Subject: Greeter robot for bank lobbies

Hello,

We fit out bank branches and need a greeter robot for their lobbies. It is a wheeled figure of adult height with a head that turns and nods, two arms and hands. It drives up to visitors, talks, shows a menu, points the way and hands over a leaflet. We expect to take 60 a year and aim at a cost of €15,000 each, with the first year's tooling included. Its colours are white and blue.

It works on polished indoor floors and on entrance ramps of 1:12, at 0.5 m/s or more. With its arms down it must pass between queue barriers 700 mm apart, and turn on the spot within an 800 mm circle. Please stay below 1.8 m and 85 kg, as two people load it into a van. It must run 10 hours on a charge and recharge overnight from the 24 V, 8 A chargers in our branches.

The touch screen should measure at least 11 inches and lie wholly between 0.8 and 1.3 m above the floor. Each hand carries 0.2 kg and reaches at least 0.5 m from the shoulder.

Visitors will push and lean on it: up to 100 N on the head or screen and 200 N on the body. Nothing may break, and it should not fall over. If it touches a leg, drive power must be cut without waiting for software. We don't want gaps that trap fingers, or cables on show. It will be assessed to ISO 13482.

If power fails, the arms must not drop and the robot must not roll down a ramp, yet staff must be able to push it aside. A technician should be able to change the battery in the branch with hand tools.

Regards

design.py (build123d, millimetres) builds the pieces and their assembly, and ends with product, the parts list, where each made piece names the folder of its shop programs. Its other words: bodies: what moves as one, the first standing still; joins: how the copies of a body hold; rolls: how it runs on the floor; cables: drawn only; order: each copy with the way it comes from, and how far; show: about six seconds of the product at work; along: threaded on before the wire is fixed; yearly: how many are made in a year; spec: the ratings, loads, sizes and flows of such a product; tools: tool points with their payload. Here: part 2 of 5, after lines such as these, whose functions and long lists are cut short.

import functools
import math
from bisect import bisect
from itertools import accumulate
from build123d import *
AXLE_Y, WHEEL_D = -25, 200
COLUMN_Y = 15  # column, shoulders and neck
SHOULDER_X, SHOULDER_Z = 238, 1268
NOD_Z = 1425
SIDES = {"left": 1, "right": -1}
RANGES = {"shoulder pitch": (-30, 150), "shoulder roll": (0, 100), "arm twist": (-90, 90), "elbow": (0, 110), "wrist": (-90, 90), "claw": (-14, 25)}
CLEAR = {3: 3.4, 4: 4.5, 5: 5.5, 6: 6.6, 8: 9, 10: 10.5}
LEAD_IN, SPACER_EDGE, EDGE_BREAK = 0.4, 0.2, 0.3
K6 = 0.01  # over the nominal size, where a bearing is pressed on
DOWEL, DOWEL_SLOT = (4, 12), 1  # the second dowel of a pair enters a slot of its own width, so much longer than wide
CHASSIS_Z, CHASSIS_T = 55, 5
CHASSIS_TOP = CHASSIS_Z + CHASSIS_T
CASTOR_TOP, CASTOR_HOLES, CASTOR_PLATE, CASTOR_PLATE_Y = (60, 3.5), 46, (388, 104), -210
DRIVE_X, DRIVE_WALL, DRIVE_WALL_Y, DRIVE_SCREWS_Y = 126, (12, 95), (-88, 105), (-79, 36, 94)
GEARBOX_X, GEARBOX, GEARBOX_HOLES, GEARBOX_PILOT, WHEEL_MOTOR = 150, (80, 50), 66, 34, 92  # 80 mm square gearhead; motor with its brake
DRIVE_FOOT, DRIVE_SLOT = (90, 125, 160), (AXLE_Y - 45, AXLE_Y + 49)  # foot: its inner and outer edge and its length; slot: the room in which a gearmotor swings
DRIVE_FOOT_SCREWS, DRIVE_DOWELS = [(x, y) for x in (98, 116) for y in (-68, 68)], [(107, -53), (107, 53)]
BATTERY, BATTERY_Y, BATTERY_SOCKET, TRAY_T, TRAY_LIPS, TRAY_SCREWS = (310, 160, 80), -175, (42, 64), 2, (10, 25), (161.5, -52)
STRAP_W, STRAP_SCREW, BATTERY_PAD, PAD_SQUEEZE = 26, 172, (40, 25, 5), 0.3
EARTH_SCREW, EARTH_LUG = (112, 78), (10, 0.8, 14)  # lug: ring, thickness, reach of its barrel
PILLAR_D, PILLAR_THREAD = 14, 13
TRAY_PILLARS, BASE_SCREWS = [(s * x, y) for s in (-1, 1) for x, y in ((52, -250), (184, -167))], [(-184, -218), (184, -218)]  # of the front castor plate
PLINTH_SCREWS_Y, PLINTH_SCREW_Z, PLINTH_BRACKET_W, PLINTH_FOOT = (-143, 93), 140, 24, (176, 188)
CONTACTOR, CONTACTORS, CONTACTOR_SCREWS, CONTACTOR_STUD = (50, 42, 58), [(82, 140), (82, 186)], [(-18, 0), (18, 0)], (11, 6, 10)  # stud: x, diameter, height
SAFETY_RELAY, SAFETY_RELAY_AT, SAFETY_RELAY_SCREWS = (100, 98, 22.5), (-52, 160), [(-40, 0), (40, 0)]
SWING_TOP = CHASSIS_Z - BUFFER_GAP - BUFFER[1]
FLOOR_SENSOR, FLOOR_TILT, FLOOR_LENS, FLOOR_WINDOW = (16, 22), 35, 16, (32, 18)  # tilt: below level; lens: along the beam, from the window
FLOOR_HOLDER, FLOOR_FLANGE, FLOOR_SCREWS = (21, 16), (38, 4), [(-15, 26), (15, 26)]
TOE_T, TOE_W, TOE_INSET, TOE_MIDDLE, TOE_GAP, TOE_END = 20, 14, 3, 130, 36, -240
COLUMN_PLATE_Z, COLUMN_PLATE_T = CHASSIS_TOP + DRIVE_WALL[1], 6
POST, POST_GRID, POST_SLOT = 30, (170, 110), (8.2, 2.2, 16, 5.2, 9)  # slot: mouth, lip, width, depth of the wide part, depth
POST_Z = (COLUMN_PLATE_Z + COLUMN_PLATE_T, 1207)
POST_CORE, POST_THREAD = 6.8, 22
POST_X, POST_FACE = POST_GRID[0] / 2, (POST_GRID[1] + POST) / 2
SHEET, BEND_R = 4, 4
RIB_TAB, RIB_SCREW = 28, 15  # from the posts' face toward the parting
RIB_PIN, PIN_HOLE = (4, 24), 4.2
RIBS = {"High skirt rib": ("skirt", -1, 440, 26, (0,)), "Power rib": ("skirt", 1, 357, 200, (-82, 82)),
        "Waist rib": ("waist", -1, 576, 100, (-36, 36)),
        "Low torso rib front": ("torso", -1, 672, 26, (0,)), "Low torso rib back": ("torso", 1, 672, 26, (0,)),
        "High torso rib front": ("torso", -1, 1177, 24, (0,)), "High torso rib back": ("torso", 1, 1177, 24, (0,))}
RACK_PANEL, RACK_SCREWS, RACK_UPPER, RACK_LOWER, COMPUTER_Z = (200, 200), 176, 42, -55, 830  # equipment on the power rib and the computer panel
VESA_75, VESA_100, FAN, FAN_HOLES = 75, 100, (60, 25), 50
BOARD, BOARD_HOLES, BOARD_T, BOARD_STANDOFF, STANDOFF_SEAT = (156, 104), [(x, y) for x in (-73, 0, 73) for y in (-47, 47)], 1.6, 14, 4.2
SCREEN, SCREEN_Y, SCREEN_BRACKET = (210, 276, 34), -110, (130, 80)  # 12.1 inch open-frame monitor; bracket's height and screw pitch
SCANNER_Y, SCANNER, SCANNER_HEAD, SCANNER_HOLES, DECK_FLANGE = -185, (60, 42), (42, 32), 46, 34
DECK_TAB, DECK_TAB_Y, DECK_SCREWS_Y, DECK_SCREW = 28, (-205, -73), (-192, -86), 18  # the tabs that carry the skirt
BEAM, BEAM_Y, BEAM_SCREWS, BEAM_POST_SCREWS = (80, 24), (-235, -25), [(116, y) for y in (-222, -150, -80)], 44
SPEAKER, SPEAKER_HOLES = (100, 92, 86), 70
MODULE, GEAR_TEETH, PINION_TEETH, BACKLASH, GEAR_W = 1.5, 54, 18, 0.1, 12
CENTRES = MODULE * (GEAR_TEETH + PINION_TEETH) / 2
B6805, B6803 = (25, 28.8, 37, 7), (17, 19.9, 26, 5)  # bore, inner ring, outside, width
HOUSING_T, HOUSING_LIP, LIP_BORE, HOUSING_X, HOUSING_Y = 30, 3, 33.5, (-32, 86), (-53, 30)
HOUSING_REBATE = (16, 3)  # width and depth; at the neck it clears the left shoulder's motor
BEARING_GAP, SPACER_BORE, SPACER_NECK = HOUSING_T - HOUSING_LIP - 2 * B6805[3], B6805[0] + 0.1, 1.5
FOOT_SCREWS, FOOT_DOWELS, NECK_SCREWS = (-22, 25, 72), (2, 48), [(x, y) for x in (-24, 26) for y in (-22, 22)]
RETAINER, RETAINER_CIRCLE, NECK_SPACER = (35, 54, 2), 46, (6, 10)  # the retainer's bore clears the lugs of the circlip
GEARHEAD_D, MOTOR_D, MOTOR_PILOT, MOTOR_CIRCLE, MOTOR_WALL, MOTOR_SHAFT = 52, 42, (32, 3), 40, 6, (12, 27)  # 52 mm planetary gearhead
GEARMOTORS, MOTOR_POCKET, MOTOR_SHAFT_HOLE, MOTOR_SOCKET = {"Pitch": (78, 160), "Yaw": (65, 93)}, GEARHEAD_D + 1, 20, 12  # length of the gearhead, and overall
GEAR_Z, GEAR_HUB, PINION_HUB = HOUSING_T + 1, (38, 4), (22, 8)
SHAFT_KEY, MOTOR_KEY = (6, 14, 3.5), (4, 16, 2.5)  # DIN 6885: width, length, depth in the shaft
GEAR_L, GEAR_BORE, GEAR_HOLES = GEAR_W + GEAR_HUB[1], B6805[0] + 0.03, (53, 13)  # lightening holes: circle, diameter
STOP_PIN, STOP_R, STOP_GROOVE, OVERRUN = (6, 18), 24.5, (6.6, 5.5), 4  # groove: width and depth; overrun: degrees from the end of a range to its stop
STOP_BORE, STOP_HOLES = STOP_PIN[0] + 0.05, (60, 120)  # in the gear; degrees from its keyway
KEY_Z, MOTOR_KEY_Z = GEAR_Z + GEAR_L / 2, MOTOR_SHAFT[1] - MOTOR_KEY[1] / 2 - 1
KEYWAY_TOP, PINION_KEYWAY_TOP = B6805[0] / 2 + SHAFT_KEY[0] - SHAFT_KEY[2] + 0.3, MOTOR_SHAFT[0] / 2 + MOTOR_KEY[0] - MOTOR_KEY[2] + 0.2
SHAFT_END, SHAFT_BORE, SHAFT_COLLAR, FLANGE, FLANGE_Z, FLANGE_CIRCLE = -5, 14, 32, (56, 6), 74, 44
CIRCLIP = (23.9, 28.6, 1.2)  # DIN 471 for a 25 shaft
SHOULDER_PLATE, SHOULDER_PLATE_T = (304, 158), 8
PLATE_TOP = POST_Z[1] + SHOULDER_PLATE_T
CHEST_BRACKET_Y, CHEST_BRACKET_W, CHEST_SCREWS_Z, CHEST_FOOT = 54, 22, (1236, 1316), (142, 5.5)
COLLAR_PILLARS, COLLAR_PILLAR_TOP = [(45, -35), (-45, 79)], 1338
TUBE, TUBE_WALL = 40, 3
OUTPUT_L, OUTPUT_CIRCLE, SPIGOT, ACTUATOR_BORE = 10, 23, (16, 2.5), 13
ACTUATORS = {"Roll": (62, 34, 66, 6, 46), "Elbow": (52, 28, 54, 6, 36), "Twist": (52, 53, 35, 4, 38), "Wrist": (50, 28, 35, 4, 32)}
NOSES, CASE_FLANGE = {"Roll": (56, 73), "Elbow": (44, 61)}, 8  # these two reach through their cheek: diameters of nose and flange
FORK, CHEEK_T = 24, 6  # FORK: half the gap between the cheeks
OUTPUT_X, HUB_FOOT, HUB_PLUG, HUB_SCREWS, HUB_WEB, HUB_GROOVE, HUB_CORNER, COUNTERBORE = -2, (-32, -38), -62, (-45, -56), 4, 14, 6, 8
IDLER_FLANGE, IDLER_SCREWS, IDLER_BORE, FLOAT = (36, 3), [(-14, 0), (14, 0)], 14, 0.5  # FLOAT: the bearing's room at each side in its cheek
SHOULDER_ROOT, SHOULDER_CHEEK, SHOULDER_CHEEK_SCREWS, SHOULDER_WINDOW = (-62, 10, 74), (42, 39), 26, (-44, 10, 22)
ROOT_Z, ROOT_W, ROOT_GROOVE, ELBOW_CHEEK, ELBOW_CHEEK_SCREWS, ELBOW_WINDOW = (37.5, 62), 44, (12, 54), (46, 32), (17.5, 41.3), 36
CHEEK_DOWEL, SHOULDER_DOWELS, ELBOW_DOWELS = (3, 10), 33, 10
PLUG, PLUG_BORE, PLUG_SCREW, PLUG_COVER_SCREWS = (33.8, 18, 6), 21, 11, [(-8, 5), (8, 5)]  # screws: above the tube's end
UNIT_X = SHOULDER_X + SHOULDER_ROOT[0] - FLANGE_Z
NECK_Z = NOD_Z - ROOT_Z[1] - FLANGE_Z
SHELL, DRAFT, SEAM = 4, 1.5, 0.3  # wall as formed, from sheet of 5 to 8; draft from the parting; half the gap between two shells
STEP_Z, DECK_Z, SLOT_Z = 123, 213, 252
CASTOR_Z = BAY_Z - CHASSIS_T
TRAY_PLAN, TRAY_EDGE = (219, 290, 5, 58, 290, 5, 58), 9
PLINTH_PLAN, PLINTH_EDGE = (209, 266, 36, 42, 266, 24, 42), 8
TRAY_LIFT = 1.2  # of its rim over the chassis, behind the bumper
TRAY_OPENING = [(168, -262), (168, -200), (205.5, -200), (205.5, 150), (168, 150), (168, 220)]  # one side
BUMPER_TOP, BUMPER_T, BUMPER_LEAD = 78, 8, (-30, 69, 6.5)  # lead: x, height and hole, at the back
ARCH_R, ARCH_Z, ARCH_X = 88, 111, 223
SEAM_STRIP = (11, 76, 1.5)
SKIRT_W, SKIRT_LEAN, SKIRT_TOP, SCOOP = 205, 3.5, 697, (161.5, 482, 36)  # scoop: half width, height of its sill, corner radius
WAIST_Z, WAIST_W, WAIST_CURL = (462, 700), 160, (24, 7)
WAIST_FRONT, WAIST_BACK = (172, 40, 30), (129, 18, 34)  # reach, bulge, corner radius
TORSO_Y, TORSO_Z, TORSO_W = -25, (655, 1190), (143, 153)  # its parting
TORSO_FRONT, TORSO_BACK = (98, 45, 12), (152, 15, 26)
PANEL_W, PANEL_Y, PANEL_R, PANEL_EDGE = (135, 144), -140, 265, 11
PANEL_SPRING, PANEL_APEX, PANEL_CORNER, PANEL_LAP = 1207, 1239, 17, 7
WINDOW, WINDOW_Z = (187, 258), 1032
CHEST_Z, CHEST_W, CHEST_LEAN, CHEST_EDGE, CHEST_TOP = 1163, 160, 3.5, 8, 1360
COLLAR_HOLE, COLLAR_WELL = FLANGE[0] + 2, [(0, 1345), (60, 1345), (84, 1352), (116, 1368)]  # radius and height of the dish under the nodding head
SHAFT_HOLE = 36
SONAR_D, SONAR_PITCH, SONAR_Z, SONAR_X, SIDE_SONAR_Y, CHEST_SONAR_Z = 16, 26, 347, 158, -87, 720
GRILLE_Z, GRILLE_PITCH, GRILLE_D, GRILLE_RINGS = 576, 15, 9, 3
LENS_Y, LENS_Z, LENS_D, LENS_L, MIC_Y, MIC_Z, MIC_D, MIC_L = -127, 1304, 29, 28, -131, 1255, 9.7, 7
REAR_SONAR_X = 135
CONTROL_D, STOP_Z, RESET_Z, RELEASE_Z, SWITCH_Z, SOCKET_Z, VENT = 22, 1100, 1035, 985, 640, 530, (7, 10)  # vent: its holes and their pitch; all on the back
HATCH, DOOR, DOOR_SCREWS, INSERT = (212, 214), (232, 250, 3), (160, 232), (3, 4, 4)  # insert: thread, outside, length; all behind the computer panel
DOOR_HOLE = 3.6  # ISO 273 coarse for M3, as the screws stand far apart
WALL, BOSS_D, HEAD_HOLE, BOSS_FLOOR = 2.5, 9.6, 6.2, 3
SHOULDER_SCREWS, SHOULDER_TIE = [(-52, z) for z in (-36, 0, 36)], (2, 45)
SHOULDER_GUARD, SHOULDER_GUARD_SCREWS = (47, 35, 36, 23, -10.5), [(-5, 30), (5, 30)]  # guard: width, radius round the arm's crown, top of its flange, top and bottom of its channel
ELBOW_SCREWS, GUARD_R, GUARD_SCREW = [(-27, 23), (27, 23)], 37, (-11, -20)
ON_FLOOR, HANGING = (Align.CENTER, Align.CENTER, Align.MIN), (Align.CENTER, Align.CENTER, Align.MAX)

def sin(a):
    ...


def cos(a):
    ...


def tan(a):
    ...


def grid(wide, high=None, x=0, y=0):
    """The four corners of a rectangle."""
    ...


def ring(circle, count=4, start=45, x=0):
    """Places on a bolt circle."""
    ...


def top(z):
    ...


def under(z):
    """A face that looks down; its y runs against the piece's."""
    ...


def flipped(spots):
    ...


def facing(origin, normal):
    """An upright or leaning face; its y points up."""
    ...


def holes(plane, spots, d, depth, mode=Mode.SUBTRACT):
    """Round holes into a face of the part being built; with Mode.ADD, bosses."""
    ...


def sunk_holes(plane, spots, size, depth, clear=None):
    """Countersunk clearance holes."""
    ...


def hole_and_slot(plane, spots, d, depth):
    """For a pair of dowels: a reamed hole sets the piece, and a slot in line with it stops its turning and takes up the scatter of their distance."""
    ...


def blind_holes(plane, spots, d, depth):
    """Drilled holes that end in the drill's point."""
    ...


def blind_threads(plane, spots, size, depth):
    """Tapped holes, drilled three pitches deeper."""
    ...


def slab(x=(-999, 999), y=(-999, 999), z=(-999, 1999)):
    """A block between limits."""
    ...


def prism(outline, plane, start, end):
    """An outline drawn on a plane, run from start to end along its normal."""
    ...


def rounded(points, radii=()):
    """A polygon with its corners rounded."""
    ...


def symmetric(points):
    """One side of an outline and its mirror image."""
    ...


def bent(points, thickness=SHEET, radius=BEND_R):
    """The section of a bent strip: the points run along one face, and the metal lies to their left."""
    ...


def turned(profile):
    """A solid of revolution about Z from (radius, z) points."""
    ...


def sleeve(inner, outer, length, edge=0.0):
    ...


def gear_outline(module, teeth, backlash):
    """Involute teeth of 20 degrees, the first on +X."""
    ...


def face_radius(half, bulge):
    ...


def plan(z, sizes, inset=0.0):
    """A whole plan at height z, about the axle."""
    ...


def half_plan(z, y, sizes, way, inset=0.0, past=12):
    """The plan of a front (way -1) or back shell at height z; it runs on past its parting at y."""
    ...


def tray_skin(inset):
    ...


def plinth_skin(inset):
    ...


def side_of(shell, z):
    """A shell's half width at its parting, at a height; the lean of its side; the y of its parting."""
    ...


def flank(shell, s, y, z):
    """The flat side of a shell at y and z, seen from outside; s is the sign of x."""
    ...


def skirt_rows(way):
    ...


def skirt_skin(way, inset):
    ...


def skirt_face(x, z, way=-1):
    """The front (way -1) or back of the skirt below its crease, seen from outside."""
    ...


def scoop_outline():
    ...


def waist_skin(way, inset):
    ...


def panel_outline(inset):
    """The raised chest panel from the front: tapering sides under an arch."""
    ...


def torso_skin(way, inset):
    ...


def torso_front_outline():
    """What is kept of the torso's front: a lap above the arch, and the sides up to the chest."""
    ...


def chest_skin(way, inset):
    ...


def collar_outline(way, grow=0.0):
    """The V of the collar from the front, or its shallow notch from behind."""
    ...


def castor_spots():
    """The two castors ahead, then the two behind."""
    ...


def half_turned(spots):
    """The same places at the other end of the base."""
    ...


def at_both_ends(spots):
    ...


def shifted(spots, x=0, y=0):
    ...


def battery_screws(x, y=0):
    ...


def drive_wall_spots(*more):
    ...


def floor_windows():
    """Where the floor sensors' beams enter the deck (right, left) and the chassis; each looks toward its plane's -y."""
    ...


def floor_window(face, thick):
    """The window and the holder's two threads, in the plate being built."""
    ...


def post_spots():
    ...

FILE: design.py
def make_drive_bracket():
    """Carries a gearmotor; its foot is dowelled and screwed onto the swing plate. y counts from the axle."""
    thick, (inner, side, long), half = CHASSIS_T, DRIVE_FOOT, GEARBOX[0] / 2 + 2
    outer = GEARBOX_X + thick
    with BuildPart() as bracket:
        add(prism(bent([(inner, SWING_TOP), (outer, SWING_TOP), (outer, WHEEL_D / 2 + half)], thick, thick), Plane.XZ, -half, half))
        with BuildSketch(top(SWING_TOP)), Locations(((inner + side) / 2, 0)):
            RectangleRounded(side - inner, long, 6)
        extrude(amount=thick)
        upright, foot = facing((outer, 0, WHEEL_D / 2), (1, 0, 0)), top(SWING_TOP + thick)
        holes(upright, [(0, 0)], GEARBOX_PILOT + 0.3, thick)
        holes(upright, grid(GEARBOX_HOLES), CLEAR[6], thick)
        holes(foot, DRIVE_FOOT_SCREWS, 6, thick)
        hole_and_slot(foot, DRIVE_DOWELS, DOWEL[0], thick)
    return bracket.part


def floor_lens():
    """The front of a floor sensor, from its window."""
    beam = Vector(0, -cos(FLOOR_TILT), -sin(FLOOR_TILT))
    return facing(beam * -FLOOR_LENS, beam)


def make_floor_sensor_holder():
    (wide, long), lens = FLOOR_HOLDER, floor_lens()
    corners = [tuple(lens.from_local_coords((0, k * wide / 2, -back)))[1:] for k, back in ((-1, 0), (1, 0), (1, long), (-1, long))]
    toe, heel = corners[0][0], corners[-1][0]
    with BuildPart() as holder:
        with BuildSketch(Plane.YZ):
            add(rounded([(toe, 0), (heel, 0), *corners[::-1]]))
        extrude(amount=wide / 2, both=True)
        with BuildSketch(), Locations((0, (toe + heel) / 2)):
            RectangleRounded(FLOOR_FLANGE[0], heel - toe, 2)
        extrude(amount=FLOOR_FLANGE[1])
        holes(lens, [(0, 0)], FLOOR_SENSOR[0] + 0.2, long)
        holes(top(FLOOR_FLANGE[1]), FLOOR_SCREWS, CLEAR[3], FLOOR_FLANGE[1])
    return holder.part


def guard_unit_screws():
    """Of the contactors and the safety relay, on the rear castor plate."""
    return [spot for at in CONTACTORS for spot in shifted(CONTACTOR_SCREWS, *at)] + shifted(SAFETY_RELAY_SCREWS, *SAFETY_RELAY_AT)


def make_castor_plate():
    """Carries two castors and the base tray; ahead also the battery, and turned round at the rear the stop circuit."""
    face = top(CHASSIS_T)
    with BuildPart() as plate:
        with BuildSketch(), Locations((0, CASTOR_PLATE_Y)):
            RectangleRounded(*CASTOR_PLATE, 8)
        extrude(amount=CHASSIS_T)
        holes(face, [spot for x, y in castor_spots()[:2] for spot in grid(CASTOR_HOLES, x=x, y=y)], 6, CHASSIS_T)
        sunk_holes(face, TRAY_PILLARS, 5, CHASSIS_T)
        holes(face, BASE_SCREWS + shifted(battery_screws(STRAP_SCREW), y=BATTERY_Y), 5, CHASSIS_T)
        holes(face, shifted(battery_screws(*TRAY_SCREWS), y=BATTERY_Y), 4, CHASSIS_T)
        holes(face, half_turned(guard_unit_screws()), CLEAR[4], CHASSIS_T)
    return plate.part


def plinth_side(s, y, z=PLINTH_SCREW_Z):
    """The flat side of the plinth, seen from outside."""
    return facing((s * (PLINTH_PLAN[0] - (z - STEP_Z + 20) * tan(DRAFT)), y, z), (s * cos(DRAFT), 0, sin(DRAFT)))


def make_plinth_bracket():
    """Stands on the chassis and lies against the inside of the plinth."""
    upright = [(plinth_side(1, 0, z).origin.X - SHELL, z) for z in (CHASSIS_TOP, PLINTH_SCREW_Z + 10)]
    with BuildPart() as bracket:
        add(prism(bent([(PLINTH_FOOT[0] - 8, CHASSIS_TOP), *upright]), Plane.XZ, -PLINTH_BRACKET_W / 2, PLINTH_BRACKET_W / 2))
        holes(top(CHASSIS_TOP + SHEET), [(x, 0) for x in PLINTH_FOOT], CLEAR[5], SHEET)
        holes(plinth_side(1, 0), [(0, 0)], 4, SHELL + SHEET + 1)
    return bracket.part


def make_column_plate():
    with BuildPart() as plate:
        with BuildSketch():
            with Locations((0, sum(DRIVE_WALL_Y) / 2)):
                RectangleRounded(2 * (DRIVE_X + DRIVE_WALL[0]) + 6, DRIVE_WALL_Y[1] - DRIVE_WALL_Y[0], 6)
            with Locations((0, COLUMN_Y)):
                RectangleRounded(120, 120, 15, mode=Mode.SUBTRACT)
        extrude(amount=COLUMN_PLATE_T)
        holes(top(COLUMN_PLATE_T), drive_wall_spots(), CLEAR[6], COLUMN_PLATE_T)
        holes(top(COLUMN_PLATE_T), post_spots(), CLEAR[8], COLUMN_PLATE_T)
        holes(top(COLUMN_PLATE_T), [EARTH_SCREW], 5, COLUMN_PLATE_T)
    return plate.part


def make_battery_tray():
    """With the plinth off, the pack is lifted over the low front lip and drawn out forward under the scanner."""
    half, (x, y) = BATTERY[1] / 2 + TRAY_T + 2.5, TRAY_SCREWS
    with BuildPart() as tray:
        add(prism(bent([(-half, TRAY_LIPS[0]), (-half, 0), (half, 0), (half, TRAY_LIPS[1])], TRAY_T, TRAY_T), Plane.YZ, -BATTERY[0] / 2, BATTERY[0] / 2))
        with BuildSketch():
            RectangleRounded(2 * STRAP_SCREW + 18, STRAP_W, 3)
            with Locations((0, y)):
                RectangleRounded(2 * x + 11, 16, 3)
        extrude(amount=TRAY_T)
        holes(top(TRAY_T), battery_screws(STRAP_SCREW), CLEAR[5], TRAY_T)
        holes(top(TRAY_T), battery_screws(x, y), CLEAR[4], TRAY_T)
    return tray.part


def strap_height():
    return BATTERY[2] + BATTERY_PAD[2] * (1 - PAD_SQUEEZE)


def make_battery_strap():
    half, high, long = BATTERY[0] / 2 + 2.5, strap_height(), STRAP_SCREW + 9
    with BuildPart() as strap:
        add(prism(bent([(-long, 0), (-half, 0), (-half, high), (half, high), (half, 0), (long, 0)], TRAY_T, TRAY_T), Plane.XZ, -STRAP_W / 2, STRAP_W / 2))
        holes(top(TRAY_T), battery_screws(STRAP_SCREW), CLEAR[5], TRAY_T)
    return strap.part


def pillar(length):
    with BuildPart() as part:
        Cylinder(PILLAR_D / 2, length, align=ON_FLOOR)
        chamfer(part.edges().filter_by(GeomType.CIRCLE), LEAD_IN)
        for face in (top(length), under(0)):
            blind_threads(face, [(0, 0)], 5, PILLAR_THREAD)
    return part.part


def make_tray_pillar():
    return pillar(CASTOR_Z - CHASSIS_TOP)


def make_collar_pillar():
    return pillar(COLLAR_PILLAR_TOP - PLATE_TOP)


def toe_guard(x):
    """A rubber block under the front edge, between two limits of x."""
    with BuildPart() as guard:
        with BuildSketch():
            add(plan(0, TRAY_PLAN, TOE_INSET))
            add(plan(0, TRAY_PLAN, TOE_INSET + TOE_W), mode=Mode.SUBTRACT)
            add(rounded([(x[0], -400), (x[1], -400), (x[1], TOE_END), (x[0], TOE_END)]), mode=Mode.INTERSECT)
        extrude(amount=TOE_T)
    return guard.part


def make_middle_toe_guard():
    return toe_guard((-TOE_MIDDLE / 2, TOE_MIDDLE / 2))


def make_corner_toe_guard():
    return toe_guard((TOE_MIDDLE / 2 + TOE_GAP, TRAY_PLAN[0]))


# ================================================================ column
def post_outline():
    """30 x 30 profile with four 8 mm slots."""
    mouth, lip, wide, deep, floor = POST_SLOT
    h = POST / 2
    slot = [(h, -mouth / 2), (h - lip, -mouth / 2), (h - lip, -wide / 2), (h - deep, -wide / 2), (h - floor, floor - deep - wide / 2)]
    side = [(h - 1, -h), (h, 1 - h)] + slot + [(x, -y) for x, y in slot[::-1]]
    return [(round(x * cos(a) - y * sin(a), 3), round(x * sin(a) + y * cos(a), 3)) for a in (0, 90, 180, 270) for x, y in side]


def post_face(way, z):
    return facing((0, COLUMN_Y + way * POST_FACE, z), (0, way, 0))


def post_sides(z):
    """The outer sides of the two front posts."""
    return [facing((s * (POST_X + POST / 2), COLUMN_Y - POST_GRID[1] / 2, z), (s, 0, 0)) for s in (-1, 1)]


def stations():
    """What is screwed to the posts: its face, its screws, and the pins that it rests or hangs on."""
    pair, four = [(-POST_X, 0), (POST_X, 0)], grid(2 * POST_X, RACK_SCREWS)
    below = lambda spots, high: shifted(spots, y=-(high + RIB_PIN[0]) / 2)
    found = {name: (post_face(way, z), pair, below(pair, high)) for name, (_, way, z, high, _) in RIBS.items()}
    found["Power rib"] = (found["Power rib"][0], four, pair)
    found["Rear waist rib"] = (post_face(1, RIBS["Waist rib"][2]), *found["Waist rib"][1:])
    found["Computer panel"] = (post_face(1, COMPUTER_Z), four, pair)
    found["Scanner deck"] = (post_face(-1, SLOT_Z + DECK_FLANGE - 11), pair, [])
    for name, z, high, pitch in (("beam", SLOT_Z + SHEET + BEAM[0] / 2, BEAM[0], BEAM_POST_SCREWS), ("screen", WINDOW_Z, *SCREEN_BRACKET)):
        for side, face in zip(("right", "left"), post_sides(z)):
            found[f"{side} {name}"] = (face, [(0, -pitch / 2), (0, pitch / 2)], below([(0, 0)], high))
    return found


def pin_holes():
    """The slot floors of a post at which its pin holes are reamed across it; all four posts are alike."""
    found = {(face.origin.Z + y - POST_Z[0], abs(round(face.z_dir.X))) for face, _, pins in stations().values() for _, y in pins}
    return [facing(Vector(across, 1 - across, 0) * (POST / 2 - POST_SLOT[4]) + Vector(0, 0, z), (across, 1 - across, 0)) for z, across in sorted(found)]


def make_post():
    length = POST_Z[1] - POST_Z[0]
    with BuildPart() as post:
        with BuildSketch():
            add(rounded(post_outline()))
            Circle(POST_CORE / 2, mode=Mode.SUBTRACT)
        extrude(amount=length)
        for face in (top(length), under(0)):
            holes(face, [(0, 0)], 8, POST_THREAD)
        for face in pin_holes():
            holes(face, [(0, 0)], RIB_PIN[0], POST - 2 * POST_SLOT[4])
    return post.part


def rib_screws(name, way=None):
    """The outer faces of the shell at which screws go into a rib's tabs."""
    shell, own_way, z, _, spots = RIBS[name]
    y = COLUMN_Y + (way or own_way) * (POST_FACE - RIB_SCREW)
    return [flank(shell, s, y, z + dz) for s in (-1, 1) for dz in spots]


def equipment_holes(face):
    """For a board on the back, a box on the front (VESA 75), and a fan or driver below them."""
    holes(face, grid(2 * POST_X, RACK_SCREWS), CLEAR[5], SHEET)
    holes(face, grid(VESA_75, y=RACK_UPPER) + grid(FAN_HOLES, y=RACK_LOWER), CLEAR[4], SHEET)
    holes(face, [(-POST_X, 0), (POST_X, 0)], PIN_HOLE, SHEET)
    holes(face, shifted(BOARD_HOLES, y=RACK_UPPER), STANDOFF_SEAT, SHEET)
    with BuildSketch(face) as grille:
        for y, long in ((6, FAN[0] - 6), (18, FAN[0] - 22)):
            with Locations((0, RACK_LOWER - y), (0, RACK_LOWER + y)):
                SlotOverall(long, 8)
    extrude(grille.sketch, -SHEET, mode=Mode.SUBTRACT)


def rib(name):
    """A strip across two posts; its ends are bent to lie against the inside of a shell."""
    shell, way, z, high, _ = RIBS[name]
    y, lean = COLUMN_Y + way * POST_FACE, side_of(shell, z)[1]
    side = flank(shell, 1, y + way * SHEET, z).offset(-SHELL)
    x = side.origin.X
    section = Plane((x, y + way * SHEET, z), x_dir=(cos(lean), 0, -sin(lean)), z_dir=(sin(lean), 0, cos(lean)))
    points = [(-x, 0), (0, 0), ((RIB_TAB + SHEET) * tan(DRAFT), -way * (RIB_TAB + SHEET))]
    with BuildPart() as part:
        add(prism(bent(points[::-way]), section, -high, high))
        add(slab(x=(POST_X, 999), z=(z - high / 2, z + high / 2)), mode=Mode.INTERSECT)
        mirror(about=Plane.YZ)
        add(slab((-POST_X, POST_X), sorted((y, y + way * SHEET)), (z - high / 2, z + high / 2)))
        web = facing((0, y + way * SHEET, z), (0, way, 0))
        if name == "Power rib":
            equipment_holes(web)
            holes(web, grid(250, 96), 44, SHEET)  # the leads' ways
        else:
            holes(web, [(-POST_X, 0), (POST_X, 0)], CLEAR[5], SHEET)
        if shell == "waist":
            holes(web, grid(SPEAKER_HOLES), CLEAR[4], SHEET)
            holes(web, [(0, 0)], 50, SHEET)
        for face in rib_screws(name):
            holes(face, [(0, 0)], 4, SHELL + SHEET + 1)
    return part.part


def make_power_rib():
    return rib("Power rib")


def make_high_skirt_rib():
    return rib("High skirt rib")


def make_waist_rib():
    return rib("Waist rib")


def make_low_torso_rib_front():
    return rib("Low torso rib front")


def make_low_torso_rib_back():
    return rib("Low torso rib back")


def make_high_torso_rib_front():
    return rib("High torso rib front")


def make_high_torso_rib_back():
    return rib("High torso rib back")


def deck_screws():
    """The outer faces of the skirt at which it is screwed to the deck's tabs."""
    return [flank("skirt", s, y, SLOT_Z + DECK_SCREW) for s in (-1, 1) for y in DECK_SCREWS_Y]


def beam_screws():
    return [(s * x, y) for s in (-1, 1) for x, y in BEAM_SCREWS]


def make_scanner_deck():
    """The ceiling of the scanner's slot. It hangs under two beams, and its side tabs carry the skirt's shelf."""
    _, half, reach, bulge, corner = min(skirt_rows(-1), key=lambda r: abs(r[0] - SLOT_Z))
    y, wide = COLUMN_Y - POST_FACE, POST_X + POST / 2
    edge, long = y - 12, DECK_TAB_Y[1] - DECK_TAB_Y[0]
    inside = flank("skirt", 1, DECK_TAB_Y[1], SLOT_Z).origin - Vector(SHELL / cos(SKIRT_LEAN) / cos(DRAFT), 0, 0)
    section = Plane(inside, x_dir=(cos(DRAFT), -sin(DRAFT), 0), z_dir=(-sin(DRAFT), -cos(DRAFT), 0))
    relief = prism(rounded([(-10, -1), (9, -1), (9, SHEET + 1), (-10, SHEET + 1)]), section, -10, long + SHEET)
    tab = prism(bent([(-14, 0), (0, 0), (-DECK_TAB * tan(SKIRT_LEAN), DECK_TAB)]), section, 0, long)
    with BuildPart() as deck:
        extrude(half_plan(SLOT_Z, COLUMN_Y, (half, reach, bulge, corner), -1, SHELL + 1), SHEET, dir=(0, 0, 1))
        add(slab(y=(edge, 999)), mode=Mode.SUBTRACT)
        add(prism(bent([(edge, SLOT_Z), (y, SLOT_Z), (y, SLOT_Z + DECK_FLANGE)]), Plane.YZ, -wide, wide))
        add([relief, relief.mirror(Plane.YZ)], mode=Mode.SUBTRACT)
        add([tab, tab.mirror(Plane.YZ)])
        flange, spots, _ = stations()["Scanner deck"]
        holes(flange.offset(SHEET), spots, CLEAR[5], SHEET)
        holes(top(SLOT_Z + SHEET), [(0, SCANNER_Y)], SCANNER_HEAD[0] + 2, SHEET)
        holes(top(SLOT_Z + SHEET), grid(SCANNER_HOLES, y=SCANNER_Y), CLEAR[3], SHEET)
        sunk_holes(under(SLOT_Z), flipped(beam_screws()), 4, SHEET)
        for face in floor_windows()[:2]:
            floor_window(face, SHEET)
        for face in deck_screws():
            holes(face, [(0, 0)], 4, SHELL + SHEET + 1)
    return deck.part


def make_deck_beam():
    """A channel from a front post to the nose of the deck; turned over, it serves the other side."""
    (high, wide), x, post_y = BEAM, POST_X + POST / 2, COLUMN_Y - POST_GRID[1] / 2
    with BuildPart() as beam:
        add(prism(bent([(x + wide, high / 2), (x, high / 2), (x, -high / 2), (x + wide, -high / 2)]), Plane.XZ, -BEAM_Y[1], -BEAM_Y[0]))
        web = facing((x + SHEET, 0, 0), (1, 0, 0))
        holes(web, [(post_y, k * BEAM_POST_SCREWS / 2) for k in (-1, 1)], CLEAR[5], SHEET)
        holes(web, [(post_y - 55 * k, 0) for k in (1, 2, 3)], 40, SHEET)
        for face in (top(high / 2), top(SHEET - high / 2)):
            holes(face, BEAM_SCREWS, 4, SHEET)
    return beam.part


def make_computer_panel():
    with BuildPart() as panel:
        with BuildSketch():
            RectangleRounded(*RACK_PANEL, 6)
        extrude(amount=SHEET)
        equipment_holes(top(SHEET))
    return panel.part


def make_screen_bracket():
    """A channel that straddles the front posts; VESA 100."""
    high, pitch = SCREEN_BRACKET
    x, y, post_y = POST_X + POST / 2 + SHEET, SCREEN_Y + SCREEN[2], COLUMN_Y - POST_GRID[1] / 2
    with BuildPart() as bracket:
        add(prism(bent([(-x, post_y + 12), (-x, y), (x, y), (x, post_y + 12)]), Plane.XY, -high / 2, high / 2))
        web = facing((0, y, 0), (0, -1, 0))
        holes(web, grid(VESA_100), CLEAR[4], SHEET)
        holes(web, [(0, 0)], 76, SHEET)
        for s in (-1, 1):
            holes(facing((s * x, post_y, 0), (s, 0, 0)), [(0, -pitch / 2), (0, pitch / 2)], CLEAR[5], SHEET)
    return bracket.part


def make_screen_surround():
    """Closes the gap between the flat screen and the curved panel."""
    with BuildPart() as frame:
        with BuildSketch(Plane.XZ.offset(-SCREEN_Y)):
            RectangleRounded(WINDOW[0] + 10, WINDOW[1] + 10, 4)
            Rectangle(184, 246, mode=Mode.SUBTRACT)
        extrude(amount=30)
        with BuildSketch(Plane.XZ.offset(1.5 - SCREEN_Y)):
            RectangleRounded(*WINDOW, 3)
        extrude(amount=30, mode=Mode.SUBTRACT)
        with Locations((0, PANEL_Y + PANEL_R, 0)):
            Cylinder(PANEL_R - SHELL - 0.5, 400, rotation=(0, 0, 90), mode=Mode.INTERSECT)
    return frame.part


# ================================================================ shoulder frame and bearing units
def unit_frame(side):
    """Where a bearing unit stands: its z is the joint's axis, its x points to the motor."""
    if side == "neck":
        return Pos(0, COLUMN_Y, NECK_Z) * Rot(0, 0, 180)
    s = SIDES[side]
    return Plane((s * UNIT_X, COLUMN_Y, SHOULDER_Z), x_dir=(0, s, 0), z_dir=(s, 0, 0)).location


def foot_spots(along):
    return [(s * (UNIT_X + HOUSING_T / 2), COLUMN_Y + s * x) for s in (-1, 1) for x in along]


def neck_spots():
    return [(-x, COLUMN_Y - y) for x, y in NECK_SCREWS]


def pitch_socket(s):
    """The place under a shoulder gearmotor's socket."""
    return s * (UNIT_X + HOUSING_T - MOTOR_WALL - GEARMOTORS["Pitch"][1] + MOTOR_SOCKET), COLUMN_Y + s * CENTRES


def chest_foot_spots():
    return [(x, y + k * CHEST_FOOT[1]) for x, y in grid(2 * CHEST_FOOT[0], 2 * CHEST_BRACKET_Y, y=COLUMN_Y) for k in (-1, 1)]


def make_shoulder_plate():
    thick = SHOULDER_PLATE_T
    with BuildPart() as plate:
        with BuildSketch():
            with Locations((0, COLUMN_Y)):
                RectangleRounded(SHOULDER_PLATE[0], SHOULDER_PLATE[1] + 14, 22)
                SlotOverall(192, 22, mode=Mode.SUBTRACT)
            with Locations(*[pitch_socket(s) for s in (-1, 1)]):
                Circle(11, mode=Mode.SUBTRACT)
        extrude(amount=thick)
        face = top(thick)
        holes(face, post_spots(), CLEAR[8], thick)
        holes(face, foot_spots(FOOT_SCREWS) + neck_spots() + COLLAR_PILLARS, CLEAR[5], thick)
        holes(face, foot_spots(FOOT_DOWELS) + chest_foot_spots(), 4, thick)
    return plate.part


def chest_bracket_face():
    """The outer face of a chest bracket's upright, at the foot's underside; it touches the drafted shell by its outer edge."""
    inside = flank("chest", 1, COLUMN_Y + CHEST_BRACKET_Y + CHEST_BRACKET_W / 2, PLATE_TOP).origin.X - SHELL / cos(CHEST_LEAN)
    return facing((inside, 0, PLATE_TOP), (cos(CHEST_LEAN), 0, -sin(CHEST_LEAN)))


def chest_screw(s, way, z):
    """The outer face of the chest at a screw, square to the bracket behind it."""
    spot = flank("chest", s, COLUMN_Y + way * CHEST_BRACKET_Y, z).origin
    return facing(spot, (s * cos(CHEST_LEAN), 0, -sin(CHEST_LEAN))).offset(-0.15)


def make_chest_bracket():
    x, high = chest_bracket_face().origin.X, CHEST_SCREWS_Z[1] + 9 - PLATE_TOP
    with BuildPart() as bracket:
        add(prism(bent([(CHEST_FOOT[0] - 6, PLATE_TOP), (x, PLATE_TOP), (x + high * tan(CHEST_LEAN), PLATE_TOP + high)]), Plane.XZ, -CHEST_BRACKET_W / 2, CHEST_BRACKET_W / 2))
        holes(top(PLATE_TOP + SHEET), [(CHEST_FOOT[0], k * CHEST_FOOT[1]) for k in (-1, 1)], CLEAR[4], SHEET)
        for z in CHEST_SCREWS_Z:
            face = chest_screw(1, 1, z)
            holes(facing((face.origin.X, 0, face.origin.Z), face.z_dir), [(0, 0)], 4, SHELL + SHEET + 1)
    return bracket.part

def make_bearing_housing():
    """Two 6805 seats in line (37 H7) and the gearmotor's pilot, all cut from the inner face; the gear's stop pin runs in a groove of the outer face."""
    (x0, x1), (y0, y1), (low, high) = HOUSING_X, HOUSING_Y, RANGES["shoulder pitch"]
    arc = high - low + 2 * OVERRUN - math.degrees((STOP_GROOVE[0] - STOP_PIN[0]) / STOP_R)
    with BuildPart() as housing:
        with BuildSketch():
            add(rounded([(x0, y0), (x1, y0), (x1, y1), (x0, y1)], (2, 2, 20, 8)))
            with Locations((CENTRES / 2 - 2, -37)):
                SlotOverall(80, 11, mode=Mode.SUBTRACT)
        extrude(amount=HOUSING_T)
        add(slab(y=(y0, y0 + HOUSING_REBATE[0]), z=(0, HOUSING_REBATE[1])), mode=Mode.SUBTRACT)
        inner = under(0)
        holes(inner, [(0, 0)], LIP_BORE, HOUSING_T)
        holes(inner, [(0, 0)], B6805[2], HOUSING_T - HOUSING_LIP)
        holes(inner, [(CENTRES, 0)], MOTOR_POCKET, HOUSING_T - MOTOR_WALL)
        holes(inner, [(CENTRES, 0)], MOTOR_PILOT[0], HOUSING_T - MOTOR_WALL + MOTOR_PILOT[1])
        holes(inner, [(CENTRES, 0)], MOTOR_SHAFT_HOLE, HOUSING_T)
        chamfer([e for e in housing.edges().group_by(Axis.Z)[0].filter_by(GeomType.CIRCLE) if abs(e.radius - B6805[2] / 2) < 0.01], LEAD_IN)
        blind_threads(inner, flipped(ring(RETAINER_CIRCLE, 3, 60)), 3, 8)
        blind_threads(inner, flipped(NECK_SCREWS), 5, 20)
        sunk_holes(top(HOUSING_T), ring(MOTOR_CIRCLE, x=CENTRES), 5, MOTOR_WALL)
        with BuildSketch(top(HOUSING_T)):
            with BuildLine(mode=Mode.PRIVATE) as path:
                CenterArc((0, 0), STOP_R, 180 - arc / 2, arc)
            SlotArc(path.wire(), STOP_GROOVE[0])
        extrude(amount=-STOP_GROOVE[1], mode=Mode.SUBTRACT)
        foot = Plane((0, y0, HOUSING_T / 2), x_dir=(1, 0, 0), z_dir=(0, -1, 0))
        holes(foot, [(x, 0) for x in FOOT_SCREWS[1:2]], 5, 12)
        blind_threads(foot, [(x, 0) for x in FOOT_SCREWS[::2]], 5, 12)
        hole_and_slot(foot, [(x, 0) for x in FOOT_DOWELS], *DOWEL)
    return housing.part


def make_bearing_spacer():
    return sleeve(LIP_BORE, B6805[2] - 0.1, BEARING_GAP, SPACER_EDGE)


def inner_spacer_profile():
    """Its outside as (radius, z): the ends touch only the inner rings, and the thicker middle centres it in the outer spacer until the shaft comes."""
    end = [(B6805[1] / 2 - SPACER_EDGE, 0), (B6805[1] / 2, SPACER_EDGE), (B6805[1] / 2, SPACER_NECK), (LIP_BORE / 2 - 0.5, SPACER_NECK)]
    return end + [(r, BEARING_GAP - z) for r, z in end[::-1]]


def make_inner_spacer():
    """While the shaft is pressed in, a sleeve through the retainer backs the lower inner ring, and this the upper one, so the balls carry nothing. It is paired for length with the outer spacer."""
    bore, e = SPACER_BORE / 2, SPACER_EDGE
    with BuildPart() as spacer:
        with BuildSketch(Plane.XZ):
            add(rounded([(bore, e), (bore + e, 0), *inner_spacer_profile(), (bore + e, BEARING_GAP), (bore, BEARING_GAP - e)]))
        revolve(axis=Axis.Z)
    return spacer.part


def make_gear_spacer():
    return sleeve(SPACER_BORE, B6805[1], GEAR_Z - HOUSING_T + HOUSING_LIP, SPACER_EDGE)


def make_neck_spacer():
    return sleeve(*NECK_SPACER, NECK_Z - PLATE_TOP)


def make_bearing_retainer():
    with BuildPart() as retainer:
        add(sleeve(*RETAINER))
        holes(top(RETAINER[2]), ring(RETAINER_CIRCLE, 3, 60), CLEAR[3], RETAINER[2])
    return retainer.part


def shaft_profile():
    """The outside of the hollow shaft as (radius, z), from its inner end; the seat is 25 k6."""
    seat, collar, flange, spigot, e = (B6805[0] + K6) / 2, SHAFT_COLLAR / 2, FLANGE[0] / 2, SPIGOT[0] / 2 - 0.02, LEAD_IN
    groove, back, end = -CIRCLIP[2] - 0.1, FLANGE_Z - FLANGE[1], FLANGE_Z + SPIGOT[1]
    return [(seat - 2 * e, SHAFT_END), (seat, SHAFT_END + 2 * e), (seat, groove), (CIRCLIP[0] / 2, groove), (CIRCLIP[0] / 2, 0), (seat, 0), (seat, GEAR_Z + GEAR_L),
            (collar, GEAR_Z + GEAR_L), (collar, back), (flange, back), (flange, FLANGE_Z), (spigot, FLANGE_Z), (spigot, end - e), (spigot - e, end)]


def make_hollow_shaft():
    wide, long, deep = SHAFT_KEY
    with BuildPart() as shaft:
        add(turned([(SHAFT_BORE / 2, SHAFT_END), *shaft_profile(), (SHAFT_BORE / 2, FLANGE_Z + SPIGOT[1])]))
        with BuildSketch(facing((B6805[0] / 2 - deep, 0, KEY_Z), (1, 0, 0))):
            SlotOverall(long, wide, rotation=90)
        extrude(amount=deep, mode=Mode.SUBTRACT)
        holes(top(FLANGE_Z), ring(FLANGE_CIRCLE), 5, FLANGE[1])
        blind_threads(top(FLANGE_Z), ring(OUTPUT_CIRCLE), 4, 10)
    return shaft.part


def stop_spots(angles):
    return [(STOP_R * cos(a), STOP_R * sin(a)) for a in angles]


def make_gear():
    """Two of its webs are reamed for a stop pin, which is set in retaining compound."""
    with BuildPart() as gear:
        with BuildSketch():
            add(gear_outline(MODULE, GEAR_TEETH, BACKLASH))
            with PolarLocations(GEAR_HOLES[0] / 2, 6, 30):
                Circle(GEAR_HOLES[1] / 2, mode=Mode.SUBTRACT)
        extrude(amount=GEAR_W)
        holes(top(GEAR_L), [(0, 0)], *GEAR_HUB, Mode.ADD)
        holes(top(GEAR_L), [(0, 0)], GEAR_BORE, GEAR_L)
        add(slab((0, KEYWAY_TOP), (-SHAFT_KEY[0] / 2, SHAFT_KEY[0] / 2)), mode=Mode.SUBTRACT)
        holes(top(GEAR_W), stop_spots(STOP_HOLES), STOP_BORE, GEAR_W)
    return gear.part


def make_pinion():
    """Keyed; the set screw bears on the key."""
    hub, long = PINION_HUB
    with BuildPart() as pinion:
        extrude(gear_outline(MODULE, PINION_TEETH, BACKLASH), GEAR_W, dir=(0, 0, 1))
        holes(top(GEAR_W + long), [(0, 0)], hub, long, Mode.ADD)
        holes(top(GEAR_W + long), [(0, 0)], MOTOR_SHAFT[0], GEAR_W + long)
        add(slab((0, PINION_KEYWAY_TOP), (-MOTOR_KEY[0] / 2, MOTOR_KEY[0] / 2)), mode=Mode.SUBTRACT)
        holes(facing((hub / 2, 0, GEAR_W + long / 2), (1, 0, 0)), [(0, 0)], 4, hub / 2)
    return pinion.part


# ================================================================ formed shells
def half_shell(skin, way, parting, z):
    """A formed half: its skin less all that lies within the wall, from the seam outward, between two heights."""
    with BuildPart() as shell:
        add(skin(way, 0))
        add(slab(y=sorted((parting + way * SEAM, way * 999)), z=z), mode=Mode.INTERSECT)
        add(skin(way, SHELL), mode=Mode.SUBTRACT)
    return shell.part


def shell_screws(shell, way):
    """The faces at which a shell is screwed to its ribs or brackets."""
    if shell == "chest":
        return [chest_screw(s, way, z) for s in (-1, 1) for z in CHEST_SCREWS_Z]
    ribs = [face for name, rib in RIBS.items() if rib[0] == shell and (rib[1] == way or shell == "waist") for face in rib_screws(name, way)]
    return ribs + (deck_screws() if (shell, way) == ("skirt", -1) else [])


def sink_shell_screws(shell, way):
    for face in shell_screws(shell, way):
        sunk_holes(face, [(0, 0)], 4, SHELL + 1)


def sonar_holes(face):
    holes(face.offset(3), [(-SONAR_PITCH / 2, 0), (SONAR_PITCH / 2, 0)], SONAR_D + 0.2, SHELL + 6)


def column_opening():
    with BuildSketch() as opening:
        with Locations((0, COLUMN_Y + 14)):
            RectangleRounded(2 * POST_X + POST + 20, 2 * POST_FACE + 32, 5)
    return opening.face()


def plinth_screws(s):
    return [plinth_side(s, y) for y in PLINTH_SCREWS_Y]


def bumper_lead():
    return facing((BUMPER_LEAD[0], AXLE_Y + TRAY_PLAN[4], BUMPER_LEAD[1]), (0, 1, 0))


def tray_opening():
    return rounded(symmetric(TRAY_OPENING), (10,) * 2 * len(TRAY_OPENING))


def make_base_tray():
    """The lowest step; it stays on the castor plates, and its rim hangs clear of the chassis."""
    with BuildPart() as tray:
        add(tray_skin(0))
        add(slab(z=(CHASSIS_TOP + TRAY_LIFT, 999)), mode=Mode.INTERSECT)
        add(tray_skin(SHELL), mode=Mode.SUBTRACT)
        add(prism(tray_opening(), Plane.XY, STEP_Z - 10, STEP_Z + 1), mode=Mode.SUBTRACT)
        sunk_holes(top(STEP_Z), at_both_ends(BASE_SCREWS), 5, SHELL + 1)
        holes(bumper_lead().offset(1), [(0, 0)], BUMPER_LEAD[2], SHELL + 2)
    return tray.part


@functools.cache
def make_left_plinth():
    """Comes off sideways after two screws, for battery and stop circuit. Its seam runs on over the deck"""
    with BuildPart() as plinth:
        add(plinth_skin(0))
        add(slab(x=(SEAM, 999), z=(STEP_Z + SEAM, 999)), mode=Mode.INTERSECT)
        add(plinth_skin(SHELL), mode=Mode.SUBTRACT)
        add(prism(column_opening(), Plane.XY, SLOT_Z - 10, SLOT_Z + 1), mode=Mode.SUBTRACT)
        for face in plinth_screws(1):
            sunk_holes(face, [(0, 0)], 4, SHELL + 1)
    return plinth.part


def make_right_plinth():
    with BuildPart() as plinth:
        add(make_left_plinth())
        mirror(about=Plane.YZ, mode=Mode.REPLACE)
    return plinth.part


def make_wheel_arch():
    with BuildPart() as arch:
        side = Plane((PLINTH_PLAN[0] - 10, AXLE_Y, ARCH_Z), x_dir=(0, 1, 0), z_dir=(1, 0, 0))
        with BuildSketch(side):
            Circle(ARCH_R)
        extrude(amount=ARCH_X - side.origin.X)
        fillet(arch.edges().group_by(Axis.X)[-1], 3)
        add(slab(z=(BUMPER_TOP + 0.2, 999)), mode=Mode.INTERSECT)
        with BuildSketch(side):
            Circle(ARCH_R - WALL)
            add(rounded(symmetric([(ARCH_R, STEP_Z - ARCH_Z - 2), (ARCH_R, -ARCH_R)])), mode=Mode.SUBTRACT)
        extrude(amount=ARCH_X - WALL - side.origin.X, mode=Mode.SUBTRACT)
        add(plinth_skin(-0.1), mode=Mode.SUBTRACT)
        add(tray_skin(-2 * SEAM), mode=Mode.SUBTRACT)
    return arch.part


def make_seam_strip():
    with BuildPart() as strip:
        with BuildSketch():
            RectangleRounded(*SEAM_STRIP[:2], 1)
        extrude(amount=SEAM_STRIP[2])
    return strip.part


def make_seam_pad():
    with BuildPart() as pad:
        with BuildSketch():
            RectangleRounded(10, 30, 2)
        extrude(amount=4)
    return pad.part


def skirt_half(way):
    with BuildPart() as skirt:
        add(half_shell(skirt_skin, way, COLUMN_Y, (SLOT_Z + SEAM, SKIRT_TOP)))
        add(prism(scoop_outline(), Plane.XZ, -400, 400), mode=Mode.SUBTRACT)
        sink_shell_screws("skirt", way)
    return skirt.part


def skirt_sonars(s):
    return [skirt_face(0, SONAR_Z), skirt_face(s * SONAR_X, SONAR_Z), flank("skirt", s, SIDE_SONAR_Y, SONAR_Z)]


@functools.cache
def make_left_skirt():
    with BuildPart() as skirt:
        add(skirt_half(-1))
        add(slab(x=(SEAM, 999)), mode=Mode.INTERSECT)
        for face in skirt_sonars(1):
            sonar_holes(face)
    return skirt.part


def make_right_skirt():
    with BuildPart() as skirt:
        add(make_left_skirt())
        mirror(about=Plane.YZ, mode=Mode.REPLACE)
    return skirt.part


def rear_sonars():
    return [skirt_face(k * REAR_SONAR_X, SONAR_Z, 1) for k in (-1, 0, 1)]


def make_back_skirt():
    """Parted from the front panels at the column, so that the scoop can be routed along the pull."""
    with BuildPart() as skirt:
        add(skirt_half(1))
        for face in rear_sonars():
            sonar_holes(face)
    return skirt.part


def grille_spots(z, pitch):
    rings = range(-GRILLE_RINGS, GRILLE_RINGS + 1)
    return [(pitch * (i + k / 2), z + pitch * k * sin(60)) for k in rings for i in rings if abs(i + k) <= GRILLE_RINGS]


def make_waist_front():
    with BuildPart() as waist:
        add(half_shell(waist_skin, -1, COLUMN_Y, WAIST_Z))
        holes(Plane.XZ.offset(200), grille_spots(GRILLE_Z, GRILLE_PITCH), GRILLE_D, 100)
        sink_shell_screws("waist", -1)
    return waist.part


def back_face(shell, z):
    """The middle of a back shell, seen from outside."""
    return facing((0, COLUMN_Y + WAIST_BACK[0] if shell == "waist" else TORSO_Y + TORSO_BACK[0], z), (0, 1, 0))


def make_waist_back():
    with BuildPart() as waist:
        add(half_shell(waist_skin, 1, COLUMN_Y, WAIST_Z))
        for z in (SWITCH_Z, SOCKET_Z):
            holes(back_face("waist", z).offset(1), [(0, 0)], CONTROL_D + 0.3, SHELL + 2)
        sink_shell_screws("waist", 1)
    return waist.part


def window_outline():
    with BuildSketch() as window:
        with Locations((0, WINDOW_Z)):
            RectangleRounded(*WINDOW, 3.2)
    return window.face()


def chest_sonar():
    return facing((0, PANEL_Y, CHEST_SONAR_Z), (0, -1, 0))


def make_torso_front():
    with BuildPart() as torso:
        add(half_shell(torso_skin, -1, TORSO_Y, (TORSO_Z[0], PANEL_APEX + PANEL_LAP - 1)))
        add(prism(torso_front_outline(), Plane.XZ, 0, 200), mode=Mode.INTERSECT)
        add(prism(window_outline(), Plane.XZ, 100, 200), mode=Mode.SUBTRACT)
        sonar_holes(chest_sonar())
        sink_shell_screws("torso", -1)
    return torso.part


def hatch_outline(size, corner):
    with BuildSketch() as outline, Locations((0, COMPUTER_Z)):
        RectangleRounded(*size[:2], corner)
    return outline.face()


def door_screws():
    """The faces of the torso's back at the door's screws."""
    faces = []
    for x, z in grid(*DOOR_SCREWS, y=COMPUTER_Z):
        big = face_radius(side_of("torso", z)[0], TORSO_BACK[1])
        rise = math.sqrt(big ** 2 - x ** 2)
        faces.append(facing((x, TORSO_Y + TORSO_BACK[0] - big + rise, z), (x / big, rise / big, 0)))
    return faces


def door_skin(inset):
    return torso_skin(1, inset - DOOR[2] - SEAM / 3)


def make_service_door():
    """Computer, motion board and fan come out behind it on their panel"""
    with BuildPart() as door:
        add(door_skin(0))
        add(prism(hatch_outline(DOOR, 14), Plane.XZ, -200, -100), mode=Mode.INTERSECT)
        add(door_skin(DOOR[2]), mode=Mode.SUBTRACT)
        holes(Plane.XZ.offset(-100), grille_spots(COMPUTER_Z + RACK_LOWER, VENT[1]), VENT[0], 100)
        for face in door_screws():
            sunk_holes(face.offset(DOOR[2] + SEAM / 3), [(0, 0)], 3, DOOR[2] + 1, DOOR_HOLE)
    return door.part


def make_torso_back():
    with BuildPart() as torso:
        add(half_shell(torso_skin, 1, TORSO_Y, TORSO_Z))
        add(prism(hatch_outline(HATCH, 8), Plane.XZ, -200, -100), mode=Mode.SUBTRACT)
        for face in door_screws():
            holes(face.offset(1), [(0, 0)], INSERT[1], SHELL + 2)
        for z in (STOP_Z, RESET_Z, RELEASE_Z):
            holes(back_face("torso", z).offset(1), [(0, 0)], CONTROL_D + 0.3, SHELL + 2)
        sink_shell_screws("torso", 1)
    return torso.part


def chest_half(way):
    with BuildPart() as chest:
        add(half_shell(chest_skin, way, COLUMN_Y, (CHEST_Z, 1999)))
        add(prism(collar_outline(way, SEAM), Plane.XZ, -200, 200), mode=Mode.SUBTRACT)
        for s in (-1, 1):
            holes(facing((s * (CHEST_W + 15), COLUMN_Y, SHOULDER_Z), (s, 0, 0)), [(0, 0)], SHAFT_HOLE, 25)
        sink_shell_screws("chest", way)
    return chest.part


def chest_arch():
    return panel_outline(-2 * SEAM)


def make_chest_front():
    with BuildPart() as chest:
        add(chest_half(-1))
        add(prism(chest_arch(), Plane.XZ, 40, 200), mode=Mode.SUBTRACT)
        holes(Plane.XZ.offset(200), [(0, MIC_Z)], MIC_D + 0.1, 100)
    return chest.part


def make_chest_back():
    return chest_half(1)


def collar_well(down):
    """All that lies above the dish under the head, or above a level so far below it."""
    return Pos(0, COLUMN_Y, -down) * turned([*COLLAR_WELL, (COLLAR_WELL[-1][0], NOD_Z), (0, NOD_Z)])


def make_collar():
    """Fills the V of the chest, holds the camera, and is dished to clear the helmet at every nod and turn."""
    with BuildPart() as collar:
        for way in (-1, 1):
            zone = prism(collar_outline(way), Plane.XZ, *sorted((-COLUMN_Y, -way * 200)))
            with BuildPart(mode=Mode.PRIVATE) as half:
                add(chest_skin(way, -0.6))
                add(zone, mode=Mode.INTERSECT)
                with BuildPart(mode=Mode.SUBTRACT):
                    add(chest_skin(way, WALL))
                    add(collar_well(WALL), mode=Mode.SUBTRACT)
                    holes(top(CHEST_TOP), COLLAR_PILLARS, PILLAR_D + 2, CHEST_TOP - COLLAR_PILLAR_TOP)
                    if way < 0:
                        holes(Plane.XZ.offset(200), [(0, LENS_Z)], LENS_D + 2 * WALL, 95)
            add(half.part)
        with BuildPart(mode=Mode.SUBTRACT):
            add(collar_well(0))
            add(prism(collar_outline(-1, -WALL), Plane.XZ, -200, 200), mode=Mode.INTERSECT)
        holes(top(CHEST_TOP), [(0, COLUMN_Y)], COLLAR_HOLE, CHEST_TOP - COLLAR_PILLAR_TOP)
        holes(top(CHEST_TOP + 2), COLLAR_PILLARS, CLEAR[5], CHEST_TOP + 2 - COLLAR_PILLAR_TOP)
        holes(top(CHEST_TOP + 2), COLLAR_PILLARS, 10.5, CHEST_TOP - COLLAR_PILLAR_TOP - 2)
        holes(Plane.XZ.offset(200), [(0, LENS_Z)], LENS_D + 0.2, 100)
    return collar.part


# ================================================================ forks and links
# A cheek lies flat with its inner face on top; its joint's axis is z, and its root lies toward +y.
def cheek_outline(shoulder):
    if shoulder:
        (half, radius), reach = SHOULDER_CHEEK, -SHOULDER_ROOT[0]
        corners = [(half, reach), (-half, reach), (-half, reach - 18), (-radius, 0), (radius, 0), (half, reach - 18)]
    else:
        (reach, radius), half = ELBOW_CHEEK, ROOT_W / 2 + 1
        corners = [(half, reach), (-half, reach), (-radius, reach - 19), (-radius, 0), (radius, 0), (radius, reach - 19)]
    with BuildSketch() as outline:
        add(rounded(corners, (2, 2, 10, 0, 0, 10)))
        with BuildLine():
            ThreePointArc((-radius, 0), (0, -radius), (radius, 0))
            Line((radius, 0), (-radius, 0))
        make_face()
    return outline.face()


def root_screws(shoulder):
    """Where a cheek is screwed to its root."""
    x, y = (SHOULDER_CHEEK_SCREWS, -SHOULDER_ROOT[0] - SHOULDER_ROOT[1] / 2) if shoulder else ELBOW_CHEEK_SCREWS
    return [(-x, y), (x, y)]


def root_dowels(shoulder):
    return [(k * (SHOULDER_DOWELS if shoulder else ELBOW_DOWELS), root_screws(shoulder)[0][1]) for k in (-1, 1)]


def cheek_dowels(shoulder, actuator):
    """Hole first, then slot; the holes of a fork's two cheeks lie in line."""
    return root_dowels(shoulder)[::1 if actuator else -1]


def case_screws(actuator):
    _, _, circle, count, _ = ACTUATORS[actuator]
    return ring(circle, count, 0 if actuator in NOSES else 45)


def lead_in(part, level, d):
    """Chamfers the mouth of a bore in the part being built."""
    chamfer([e for e in part.edges().filter_by(GeomType.CIRCLE) if abs(e.radius - d / 2) < 0.01 and abs(e.arc_center.Z - level) < 0.01], LEAD_IN)


def cheek(shoulder, actuator=None):
    """Its H7 bore takes an actuator's nose, or the 6803, which floats in it; two dowels set it on its root."""
    face, bore = top(CHEEK_T), NOSES[actuator][0] if actuator else B6803[2]
    with BuildPart() as part:
        with BuildSketch():
            add(cheek_outline(shoulder))
            with Locations((0, -SHOULDER_WINDOW[0] if shoulder else ELBOW_WINDOW + 10)):  # the leads' way
                RectangleRounded(*((SHOULDER_WINDOW[2], SHOULDER_WINDOW[1]) if shoulder else (ROOT_GROOVE[0], 20)), 2, mode=Mode.SUBTRACT)
        extrude(amount=CHEEK_T)
        holes(face, [(0, 0)], bore, CHEEK_T)
        lead_in(part, 0 if actuator else CHEEK_T, bore)
        if actuator:
            sunk_holes(face, case_screws(actuator), 3, CHEEK_T)
        holes(face, root_screws(shoulder), CLEAR[4], CHEEK_T)
        hole_and_slot(face, cheek_dowels(shoulder, actuator), CHEEK_DOWEL[0], CHEEK_T)
        holes(face, [(z, -x) for x, z in SHOULDER_SCREWS] if shoulder else ELBOW_SCREWS, 3, CHEEK_T)
    return part.part


def make_shoulder_drive_cheek():
    return cheek(True, "Roll")


def make_shoulder_idler_cheek():
    return cheek(True)


def make_elbow_drive_cheek():
    return cheek(False, "Elbow")


def make_elbow_idler_cheek():
    return cheek(False)


def cheek_seats(shoulder, z):
    """The threads and dowel holes in both sides of a root."""
    for s in (-1, 1):
        side = facing((s * FORK, 0, z), (s, 0, 0))
        blind_threads(side, [(x, 0) for x, _ in root_screws(shoulder)], 4, 12)
        blind_holes(side, [(x, 0) for x, _ in root_dowels(shoulder)], CHEEK_DOWEL[0], CHEEK_DOWEL[1] / 2 + 1)


def make_shoulder_root():
    """Sits on the shaft's spigot; the cheeks go on its long edges."""
    _, thick, high = SHOULDER_ROOT
    with BuildPart() as root:
        Box(2 * FORK, high, thick, align=ON_FLOOR)
        holes(top(thick), [(0, 0)], SPIGOT[0], thick)
        lead_in(root, 0, SPIGOT[0])
        holes(top(thick), ring(FLANGE_CIRCLE), CLEAR[5], thick)
        blind_threads(top(thick), flipped(SHOULDER_GUARD_SCREWS), 3, 6)
        cheek_seats(True, thick / 2)
    return root.part


def make_elbow_root():
    """Sits on an output's spigot with z = 0; the leads run through its groove to both cheeks."""
    high, floor = ROOT_Z[1] - ROOT_Z[0], ROOT_Z[1] - ROOT_GROOVE[1]
    with BuildPart() as root:
        Box(2 * FORK, ROOT_W, high, align=ON_FLOOR)
        add(slab(y=(-ROOT_GROOVE[0] / 2, ROOT_GROOVE[0] / 2), z=(floor, high)), mode=Mode.SUBTRACT)
        holes(top(high), [(0, 0)], SPIGOT[0], high)
        lead_in(root, 0, SPIGOT[0])
        holes(top(high), ring(OUTPUT_CIRCLE), COUNTERBORE, high - floor)
        holes(top(floor), ring(OUTPUT_CIRCLE), CLEAR[4], floor)
        cheek_seats(False, ROOT_Z[1] - ELBOW_CHEEK_SCREWS[1])
    return root.part


def wall(way):
    """One wall of a link tube, seen from outside; the tube hangs along z."""
    return facing(Vector(way) * (TUBE / 2), way)


WALLS = [(1, 0, 0), (0, 1, 0), (-1, 0, 0), (0, -1, 0)]


def make_link_hub():
    """The top of a link: an output is bolted to its +x face and the idler to the other, under which a groove takes the leads down into the tube."""
    half, wide, (shoulder, foot) = TUBE / 2, PLUG[0], HUB_FOOT
    outside, floor = wall((-1, 0, 0)), OUTPUT_X - HUB_WEB
    with BuildPart() as hub:
        with BuildSketch(top(HUB_PLUG)):
            RectangleRounded(wide, wide, 2)
        extrude(amount=foot - HUB_PLUG)
        chamfer(hub.edges().group_by(Axis.Z)[0], LEAD_IN)
        add(slab((-half, half), (-half, half), (foot, shoulder)))
        add(prism(rounded(symmetric([(half, half), (half, shoulder)]), (HUB_CORNER, 0, 0, HUB_CORNER)), Plane.YZ, -half, OUTPUT_X))
        holes(outside, [(0, 0)], SPIGOT[0], half + OUTPUT_X)
        holes(outside, [(0, 0)], *IDLER_FLANGE)
        chamfer([e for e in hub.edges().filter_by(GeomType.CIRCLE) if (round(e.arc_center.X), round(2 * e.radius)) in ((OUTPUT_X, SPIGOT[0]), (-half, IDLER_FLANGE[0]))], LEAD_IN)
        add(slab((-half, floor), (-HUB_GROOVE / 2, HUB_GROOVE / 2), (HUB_PLUG, 0)), mode=Mode.SUBTRACT)
        holes(outside, ring(OUTPUT_CIRCLE), COUNTERBORE, half + floor)
        holes(outside, ring(OUTPUT_CIRCLE), CLEAR[4], half + OUTPUT_X)
        blind_threads(outside.offset(-IDLER_FLANGE[1]), IDLER_SCREWS, 3, 7)
        blind_threads(wall((0, -1, 0)), [GUARD_SCREW], 3, 7)
        for way in WALLS[1::2]:
            blind_threads(facing(Vector(way) * (wide / 2), way), [(0, z) for z in HUB_SCREWS], 4, 7)
    return hub.part


def end_screws(back):
    """Where a cover's screws pass through a tube into its plug."""
    return shifted(PLUG_COVER_SCREWS, y=back + PLUG[2])
